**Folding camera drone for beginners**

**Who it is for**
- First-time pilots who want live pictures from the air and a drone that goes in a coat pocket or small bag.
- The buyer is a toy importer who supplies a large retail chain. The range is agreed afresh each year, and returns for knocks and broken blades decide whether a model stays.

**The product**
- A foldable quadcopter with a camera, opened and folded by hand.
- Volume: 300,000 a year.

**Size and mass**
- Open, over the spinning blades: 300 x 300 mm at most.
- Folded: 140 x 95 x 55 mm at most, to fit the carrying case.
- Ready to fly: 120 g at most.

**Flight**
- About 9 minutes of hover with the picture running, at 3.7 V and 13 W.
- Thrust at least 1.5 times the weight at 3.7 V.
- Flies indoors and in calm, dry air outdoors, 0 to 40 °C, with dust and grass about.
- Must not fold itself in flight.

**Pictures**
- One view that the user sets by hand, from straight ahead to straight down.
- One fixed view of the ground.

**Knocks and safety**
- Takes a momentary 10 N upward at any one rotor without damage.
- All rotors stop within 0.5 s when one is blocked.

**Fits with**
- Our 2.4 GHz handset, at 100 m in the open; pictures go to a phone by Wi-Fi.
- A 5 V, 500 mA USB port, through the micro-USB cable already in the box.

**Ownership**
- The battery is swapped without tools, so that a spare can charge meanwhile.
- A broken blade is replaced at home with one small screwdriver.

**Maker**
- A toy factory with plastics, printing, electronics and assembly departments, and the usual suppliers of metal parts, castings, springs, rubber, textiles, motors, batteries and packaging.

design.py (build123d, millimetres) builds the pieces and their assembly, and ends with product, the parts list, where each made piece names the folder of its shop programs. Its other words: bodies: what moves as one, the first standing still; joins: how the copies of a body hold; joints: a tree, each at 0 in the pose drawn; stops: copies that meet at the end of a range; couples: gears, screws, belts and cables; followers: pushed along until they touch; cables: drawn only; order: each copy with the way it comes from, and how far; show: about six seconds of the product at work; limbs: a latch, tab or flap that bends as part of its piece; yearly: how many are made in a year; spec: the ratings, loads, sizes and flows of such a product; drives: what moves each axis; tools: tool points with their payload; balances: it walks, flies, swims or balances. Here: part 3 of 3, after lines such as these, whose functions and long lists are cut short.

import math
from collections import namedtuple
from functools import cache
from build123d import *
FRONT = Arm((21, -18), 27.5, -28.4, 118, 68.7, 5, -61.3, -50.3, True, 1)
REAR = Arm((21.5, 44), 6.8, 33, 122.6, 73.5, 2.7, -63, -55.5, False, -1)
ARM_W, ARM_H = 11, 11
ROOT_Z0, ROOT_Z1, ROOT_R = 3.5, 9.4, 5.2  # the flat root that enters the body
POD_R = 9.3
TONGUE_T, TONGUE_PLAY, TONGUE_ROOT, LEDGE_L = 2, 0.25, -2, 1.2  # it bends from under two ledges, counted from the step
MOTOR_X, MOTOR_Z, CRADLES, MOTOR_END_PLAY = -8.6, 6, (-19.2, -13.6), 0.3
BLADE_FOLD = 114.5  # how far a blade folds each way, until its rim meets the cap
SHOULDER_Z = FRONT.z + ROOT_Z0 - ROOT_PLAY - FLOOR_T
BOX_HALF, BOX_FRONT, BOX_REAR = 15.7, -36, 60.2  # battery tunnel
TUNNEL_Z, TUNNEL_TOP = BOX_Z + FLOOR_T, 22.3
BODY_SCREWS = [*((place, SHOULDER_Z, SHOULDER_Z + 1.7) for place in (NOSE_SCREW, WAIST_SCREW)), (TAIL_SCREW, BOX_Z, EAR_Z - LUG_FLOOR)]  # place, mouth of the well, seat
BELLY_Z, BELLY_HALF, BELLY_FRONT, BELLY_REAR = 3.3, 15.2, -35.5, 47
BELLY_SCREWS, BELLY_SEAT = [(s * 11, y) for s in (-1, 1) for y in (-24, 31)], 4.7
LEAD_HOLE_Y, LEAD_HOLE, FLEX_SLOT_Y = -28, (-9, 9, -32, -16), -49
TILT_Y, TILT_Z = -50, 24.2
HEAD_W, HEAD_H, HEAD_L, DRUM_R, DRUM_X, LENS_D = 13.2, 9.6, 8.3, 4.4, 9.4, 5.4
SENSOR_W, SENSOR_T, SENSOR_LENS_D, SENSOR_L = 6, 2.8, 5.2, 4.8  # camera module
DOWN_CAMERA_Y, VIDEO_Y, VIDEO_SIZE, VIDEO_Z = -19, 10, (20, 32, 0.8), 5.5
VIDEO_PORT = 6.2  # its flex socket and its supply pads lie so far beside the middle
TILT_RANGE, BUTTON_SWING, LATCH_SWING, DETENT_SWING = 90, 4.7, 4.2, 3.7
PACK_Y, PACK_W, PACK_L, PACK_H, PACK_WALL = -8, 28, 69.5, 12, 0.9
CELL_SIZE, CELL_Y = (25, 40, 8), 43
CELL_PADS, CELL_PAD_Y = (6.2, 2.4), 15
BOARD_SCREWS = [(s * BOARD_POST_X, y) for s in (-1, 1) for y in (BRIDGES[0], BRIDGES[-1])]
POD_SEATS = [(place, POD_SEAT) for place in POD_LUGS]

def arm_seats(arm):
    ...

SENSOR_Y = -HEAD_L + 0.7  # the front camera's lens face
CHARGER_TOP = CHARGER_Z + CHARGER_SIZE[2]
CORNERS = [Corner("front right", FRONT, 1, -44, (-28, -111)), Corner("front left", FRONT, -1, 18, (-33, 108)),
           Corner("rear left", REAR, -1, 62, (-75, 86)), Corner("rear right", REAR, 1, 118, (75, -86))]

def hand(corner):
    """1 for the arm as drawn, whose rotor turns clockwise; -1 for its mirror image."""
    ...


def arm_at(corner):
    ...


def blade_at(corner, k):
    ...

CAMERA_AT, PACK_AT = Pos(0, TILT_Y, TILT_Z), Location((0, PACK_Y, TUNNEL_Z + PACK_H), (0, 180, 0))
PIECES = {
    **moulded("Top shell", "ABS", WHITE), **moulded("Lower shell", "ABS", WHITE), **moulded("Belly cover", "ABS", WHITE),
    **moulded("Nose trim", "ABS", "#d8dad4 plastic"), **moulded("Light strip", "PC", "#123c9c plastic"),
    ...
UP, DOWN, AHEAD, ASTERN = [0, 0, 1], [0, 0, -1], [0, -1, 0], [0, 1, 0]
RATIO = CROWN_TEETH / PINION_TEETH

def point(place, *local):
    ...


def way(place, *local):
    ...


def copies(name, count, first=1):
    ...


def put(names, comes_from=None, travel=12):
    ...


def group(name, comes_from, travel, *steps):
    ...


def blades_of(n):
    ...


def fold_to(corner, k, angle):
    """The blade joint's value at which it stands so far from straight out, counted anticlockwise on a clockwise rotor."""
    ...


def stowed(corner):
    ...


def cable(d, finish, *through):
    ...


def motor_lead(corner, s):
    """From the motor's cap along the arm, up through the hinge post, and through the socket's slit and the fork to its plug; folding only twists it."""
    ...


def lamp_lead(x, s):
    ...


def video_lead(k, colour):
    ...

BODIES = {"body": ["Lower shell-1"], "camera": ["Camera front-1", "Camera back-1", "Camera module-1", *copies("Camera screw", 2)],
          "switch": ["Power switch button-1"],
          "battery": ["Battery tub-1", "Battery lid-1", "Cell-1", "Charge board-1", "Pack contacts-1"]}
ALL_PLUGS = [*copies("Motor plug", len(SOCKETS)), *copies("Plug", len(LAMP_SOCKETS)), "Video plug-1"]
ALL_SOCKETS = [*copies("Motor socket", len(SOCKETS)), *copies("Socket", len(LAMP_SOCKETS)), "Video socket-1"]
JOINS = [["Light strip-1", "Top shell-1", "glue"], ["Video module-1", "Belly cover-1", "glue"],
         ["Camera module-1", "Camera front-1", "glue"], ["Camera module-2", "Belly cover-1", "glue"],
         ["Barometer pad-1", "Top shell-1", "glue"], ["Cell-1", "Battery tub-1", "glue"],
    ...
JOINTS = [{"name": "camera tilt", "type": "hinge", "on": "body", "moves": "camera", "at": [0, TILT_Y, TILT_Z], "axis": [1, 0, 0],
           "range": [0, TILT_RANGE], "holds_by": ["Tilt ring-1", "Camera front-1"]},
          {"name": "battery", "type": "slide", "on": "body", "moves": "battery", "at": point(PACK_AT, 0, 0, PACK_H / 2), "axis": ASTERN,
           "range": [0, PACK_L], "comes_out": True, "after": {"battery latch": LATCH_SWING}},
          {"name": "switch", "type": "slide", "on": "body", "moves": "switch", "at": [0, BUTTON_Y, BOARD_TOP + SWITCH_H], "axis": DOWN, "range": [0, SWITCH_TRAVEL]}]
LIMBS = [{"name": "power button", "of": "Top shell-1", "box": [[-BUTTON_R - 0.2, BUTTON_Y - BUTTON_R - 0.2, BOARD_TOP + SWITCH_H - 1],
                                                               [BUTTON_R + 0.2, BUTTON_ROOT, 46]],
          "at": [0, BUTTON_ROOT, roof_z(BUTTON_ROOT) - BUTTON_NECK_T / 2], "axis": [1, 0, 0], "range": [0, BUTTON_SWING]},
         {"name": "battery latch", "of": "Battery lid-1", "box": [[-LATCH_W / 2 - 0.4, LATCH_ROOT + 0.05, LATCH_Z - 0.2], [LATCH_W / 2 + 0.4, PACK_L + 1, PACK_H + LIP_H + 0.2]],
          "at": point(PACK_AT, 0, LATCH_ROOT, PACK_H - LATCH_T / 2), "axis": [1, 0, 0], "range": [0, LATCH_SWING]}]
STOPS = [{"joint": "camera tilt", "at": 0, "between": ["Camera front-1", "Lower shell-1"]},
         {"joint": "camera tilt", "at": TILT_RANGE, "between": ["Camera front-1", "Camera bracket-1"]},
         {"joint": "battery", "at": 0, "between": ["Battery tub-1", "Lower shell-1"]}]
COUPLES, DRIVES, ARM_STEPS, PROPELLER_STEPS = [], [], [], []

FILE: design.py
for n, c in enumerate(CORNERS):
    i, at, side = n + 1, arm_at(c), hand(c)
    housing, cover, bushes = f"{c.name.capitalize()} arm-1", f"{c.name.capitalize()} cover-1", copies("Bush", 2, 2 * n + 1)
    seats, tongue = len(arm_seats(c.arm)), c.arm.step + TONGUE_ROOT
    screws = copies("Arm screw", seats, n * seats + 1) + copies("Pod screw", len(POD_SEATS), n * len(POD_SEATS) + 1)
    BODIES |= {f"{c.name} arm": [housing, cover, f"Motor-{i}", f"Motor pad-{i}", *bushes, *screws],
               f"{c.name} motor": [f"Motor shaft-{i}", f"Pinion-{i}"],
               f"{c.name} rotor": [f"{part}-{i}" for part in ("Rotor shaft", "Crown gear", "Hub", "Hub cap", "Hub screw")],
               **{f"{c.name} blade {k + 1}": [blade] for k, blade in enumerate(blades_of(n))}}
    JOINS += [[bushes[0], housing, "press"], [bushes[1], cover, "press"], [f"Pinion-{i}", f"Motor shaft-{i}", "press"],
              [f"Crown gear-{i}", f"Rotor shaft-{i}", "press"], [f"Hub-{i}", f"Rotor shaft-{i}", "press"], [f"Motor pad-{i}", cover, "glue"]]
    below = next(other for other in CORNERS if other.x == c.x and other.arm is REAR)
    first = {**stowed(below), f"{below.name} fold": REAR.fold} if c.arm is FRONT else {}  # the rear arms fold first
    # The rotor's reaction, 4.4 mN m at most, tries to fold its arm; the detent holds about 50, and drags with 15 between its dimples. Spinning flings the blades straight.
    JOINTS += [{"name": f"{c.name} fold", "type": "hinge", "on": "body", "moves": f"{c.name} arm",
                "at": [c.x * c.arm.hinge[0], c.arm.hinge[1], c.arm.z + ARM_H / 2], "axis": [0, 0, side], "range": [0, c.arm.fold],
                "after": {**first, **stowed(c)}, "holds_by": [cover, "Lower shell-1"], "lifted": True},
               {"name": f"{c.name} rotor", "type": "hinge", "on": f"{c.name} arm", "moves": f"{c.name} rotor",
                "at": point(at, 0, 0, MOTOR_Z), "axis": [0, 0, -side]},
               {"name": f"{c.name} motor", "type": "hinge", "on": f"{c.name} arm", "moves": f"{c.name} motor",
                "at": point(at, MOTOR_X, 0, MOTOR_Z), "axis": way(at, -side, 0, 0)},
               *[{"name": f"{c.name} blade {k + 1}", "type": "hinge", "on": f"{c.name} rotor", "moves": f"{c.name} blade {k + 1}",
                  "at": list(blade_at(c, k).position), "axis": UP, "holds_by": "load",
                  "range": sorted(fold_to(c, k, angle) for angle in (-BLADE_FOLD, BLADE_FOLD)), "after": {f"{c.name} blade {2 - k}": fold_to(c, 1 - k, 0)}}
                 for k in (0, 1)]]
    LIMBS += [{"name": f"{c.name} detent", "of": cover, "box": [[-c.arm.reach, -ARM_W, ROOT_Z0 - 1], [tongue - 0.05, ARM_W, ROOT_Z0 + TONGUE_T + 0.2]],
               "at": point(at, tongue, 0, ROOT_Z0 + TONGUE_T / 2), "axis": way(at, 0, 1, 0), "range": [0, DETENT_SWING]}]
    STOPS += [{"joint": f"{c.name} fold", "at": 0, "between": [housing, "Lower shell-1"]},
              {"joint": f"{c.name} fold", "at": c.arm.fold, "between": [cover, "Top shell-1"] if c.arm is FRONT else [housing, "Lower shell-1"]}]
    COUPLES += [{"follows": f"{c.name} motor", "drive": f"{c.name} rotor", "ratio": RATIO, "between": [f"Pinion-{i}", f"Crown gear-{i}"]}]
    # 0.58 mN m an ampere over 0.1 A idle, through the gear at 85%: 1.1 A steady, 1.9 A at the controller's limit; hover takes 2.35 mN m at 6900 rpm
    DRIVES += [{"joint": f"{c.name} rotor", "by": [f"Motor-{i}", f"Motor shaft-{i}"], "rated": 0.0025, "peak": 0.0044, "speed": 52000, "brake": False}]
    ARM_STEPS += group(f"{c.name} arm", UP, 45, put(housing), put(bushes[0], DOWN),
                       *group(f"{c.name} gear", DOWN, 20, put(f"Rotor shaft-{i}"), put(f"Crown gear-{i}", DOWN, 10)), put(f"Hub-{i}", UP),
                       *group(f"{c.name} motor", DOWN, 14, put([f"Motor-{i}", f"Motor shaft-{i}"]), put(f"Pinion-{i}", way(at, 1, 0, 0), 6)),
                       *group(f"{c.name} cover", DOWN, 12, put(cover), put([bushes[1], f"Motor pad-{i}"], UP, 6)), put(screws, DOWN))
    PROPELLER_STEPS += [put(blades_of(n), UP), put(f"Hub cap-{i}", UP), put(f"Hub screw-{i}", UP)]

# The front camera goes in first. Its flex is led down through the tunnel's floor, and is long enough to be plugged in while the belly still lies beside the shell.
# Each motor's plug is passed up through its hinge post before the arm's cover goes on; the arm then stands on its pivot, with its leads in the fork.
ORDER = [put("Lower shell-1"),
         *group("camera", DOWN, 28, put("Camera bracket-1"), put("Tilt ring-1", [1, 0, 0], 3), put("Tilt ring-2", [-1, 0, 0], 3),
                {**put("Camera back-1", DOWN), "turn": {"at": [0, TILT_Y, TILT_Z], "axis": [1, 0, 0], "angle": -90}},
                *group("camera front", AHEAD, 12, put("Camera front-1"), put("Camera module-1", ASTERN, 10)), put(copies("Camera screw", 2), ASTERN, 14)),
         put(copies("Bracket screw", 2), DOWN),
         *group("belly", DOWN, 12, put("Belly cover-1"), put(["Video module-1", "Camera module-2"], UP)), put(copies("Belly screw", len(BELLY_SCREWS)), DOWN),
         *group("flight board", UP, 30, put("Flight board-1"), put(["Power switch-1", "Power switch button-1"], UP),
                put([*ALL_SOCKETS, "Barometer-1", "Aerial-1"], UP), put("Battery header-1", DOWN)),
         put(copies("Board screw", len(BOARD_SCREWS)), UP), *ARM_STEPS,
         *group("nose", UP, 12, put("Nose trim-1"), put(copies("Nose lamp", 2), ASTERN)), put(ALL_PLUGS, UP),
         *group("top", UP, 35, put("Top shell-1"), put(["Light strip-1", "Barometer pad-1"], DOWN, 30)),
         put(copies("Body screw", 2 * len(BODY_SCREWS)), DOWN, 16), *PROPELLER_STEPS,
         *group("battery", ASTERN, PACK_L + 3, put("Battery tub-1"), *group("charger", DOWN, 12, put("Charge board-1"), put("Pack contacts-1", DOWN)),
                put("Cell-1", DOWN), put("Battery lid-1", DOWN))]

# Supply rails
#   VBAT, 3.7 V from the pack's cell: two leads to the charge board, its blade socket, the header under the flight board; 3.5 A in hover, 8 A at most.
#   3.0 V, 40 mA, from the regulator U5: controller U1, inertial sensor U2, barometer U3 and receiver U4 with its wire aerial, all on the flight board.
#   5 V, 0.25 A, from the pack's micro-USB socket to its charger, out of the aircraft.
# Each motor, 1.05 A in hover: a MOSFET (Q1 to Q4; 5 A, 20 A in pulses) with its 2 A diode and its shunt (R15 to R18), a 3 A socket (J2 to J5)
#   and two leads through the hinge post. No brake or encoder. Its 0.56 ohm would draw 7.5 A blocked, so the controller reads each shunt,
#   shortens the pulses to hold 1.9 A, which keeps all four under the cell's 10 A cut-off, and stops them all when one has stalled for 0.1 s.
# Nose lamps, 10 mA each: Q5, sockets J6 and J7, two leads each. The lamp under the light strip is on the board.
# Video module, 0.27 A of VBAT through Q6, which has a controller pin of its own, and a serial line: socket J8 and three leads; a flex goes to each camera.
# The cell's own board cuts off a short circuit, overcharge and deep discharge; the controller reads the cell and lands before that.
# The power button wakes the controller or puts it to sleep; asleep, or on the remote's stop key, pull-down resistors hold all four MOSFETs off.
FLEX_T, FLEX_Z, VIDEO_FRONT = 0.2, VIDEO_Z + VIDEO_SIZE[2] + 0.6, VIDEO_Y - VIDEO_SIZE[1] / 2
FLEX_LOOP = [(-3.5, 11, DOWN), (-0.5, 8, ASTERN), (12, 8, ASTERN), (14.5, 5.5, DOWN), (12, 3, AHEAD), (2, 3, AHEAD)]  # its slack, folded under the board
CABLES = [*[motor_lead(c, s) for c in CORNERS for s in (1, -1)], *[lamp_lead(x, s) for x in (-1, 1) for s in (1, -1)],
          *[video_lead(k - 1, colour) for k, colour in enumerate(("red", "black", "yellow"))],
          cable(FLEX_T, "orange plastic", ("camera", point(CAMERA_AT, 0, SENSOR_Y + SENSOR_L, 1.6), ASTERN),
                ("camera", point(CAMERA_AT, 0, 2.6, 1.7), ASTERN), ("camera", point(CAMERA_AT, 0, 4, 2.8), UP),
                ("body", [0, FLEX_SLOT_Y + 1, SHOULDER_Z + 0.6], UP), ("body", [0, FLEX_SLOT_Y + 3, SHOULDER_Z + 2.6], ASTERN),
                ("body", [0, BOX_FRONT + 1.5, SHOULDER_Z + 2.6], ASTERN), ("body", [0, BOX_FRONT + 4.5, SHOULDER_Z - 0.4], DOWN),
                *[("body", [VIDEO_PORT, LEAD_HOLE_Y + dy, TUNNEL_Z + dz], heading) for dy, dz, heading in FLEX_LOOP],
                ("body", [VIDEO_PORT, LEAD_HOLE_Y - 1, TUNNEL_Z], DOWN), ("body", [VIDEO_PORT, LEAD_HOLE_Y + 2, FLEX_Z], ASTERN),
                ("body", [VIDEO_PORT, VIDEO_FRONT, FLEX_Z], ASTERN)),
          cable(FLEX_T, "orange plastic", ("body", [0, DOWN_CAMERA_Y + SENSOR_W / 2, BELLY_Z + SENSOR_L - 0.2], ASTERN), ("body", [0, VIDEO_FRONT, FLEX_Z], ASTERN)),
          *[cable(1.2, f"{colour} plastic", ("battery", point(PACK_AT, x, CELL_Y - CELL_SIZE[1] / 2, CHARGER_TOP + 1.2), AHEAD),
                  ("battery", point(PACK_AT, x, CELL_PAD_Y, CHARGER_TOP + 0.6), AHEAD))
            for x, colour in zip(CELL_PADS, ("red", "black"))]]

BLADES_OUT = {f"{c.name} blade {k + 1}": fold_to(c, k, 0) for c in CORNERS for k in (0, 1)}
PACKED = {name: value for c in CORNERS for name, value in stowed(c).items()}


def folded(arm, share):
    return {f"{c.name} fold": share * arm.fold for c in CORNERS if c.arm is arm}

SHOW = [{"move": PACKED, "seconds": 0.5},
        {"move": folded(REAR, 1), "seconds": 0.7}, {"move": folded(FRONT, 1), "seconds": 0.7},
        {"move": folded(FRONT, 0), "seconds": 0.7}, {"move": folded(REAR, 0), "seconds": 0.7},
        {"move": BLADES_OUT, "seconds": 0.5}, {"move": {"power button": BUTTON_SWING}, "seconds": 0.2},
        {"move": {"power button": 0}, "light": True, "seconds": 0.2},
        {"move": {**{f"{c.name} rotor": 1080 for c in CORNERS}, "camera tilt": TILT_RANGE}, "seconds": 2.5, "steady": True}]

# Hover takes 13 W with the video, so four fifths of the cell's 2.4 Wh last 9 minutes.
THRUST = 0.42  # newtons from each rotor at 8900 rpm and 3.9 mN m, with 3.7 V at the motors: 1.65 times the weight in all, 1.4 when the cell sags to 3.3 V
KNOCK = 10

product = {
    "name": "E88 folding camera quadcopter", "yearly": 300000, "balances": True,
    "pieces": PIECES, "bodies": BODIES, "joins": JOINS, "joints": JOINTS, "limbs": LIMBS, "stops": STOPS, "couples": COUPLES, "drives": DRIVES,
    "followers": [{"joint": "switch", "between": ["Power switch button-1", "power button"], "toward": -1},
                  *[{"joint": f"{c.name} detent", "between": [f"{c.name} detent", "Lower shell-1"], "toward": -1} for c in CORNERS]],
    "tools": [{"on": "Camera front-1", "at": point(CAMERA_AT, 0, -HEAD_L, 0), "payload_kg": 0}],
    "cables": CABLES, "order": ORDER, "show": SHOW,
    "spec": {"grams": 94, "volts": 3.7, "watts": 13, "run_hours": 0.15, "size": [None, None, 50],
             "loads": [*[{"on": hub, "newtons": THRUST, "way": UP} for hub in ("Hub-1", "Hub-3")],
                       *[{"on": f"{c.name.capitalize()} arm-1", "newtons": KNOCK, "way": UP, "at": point(arm_at(c), 0, POD_R, ARM_H / 2)} for c in CORNERS[::2]]]},
}
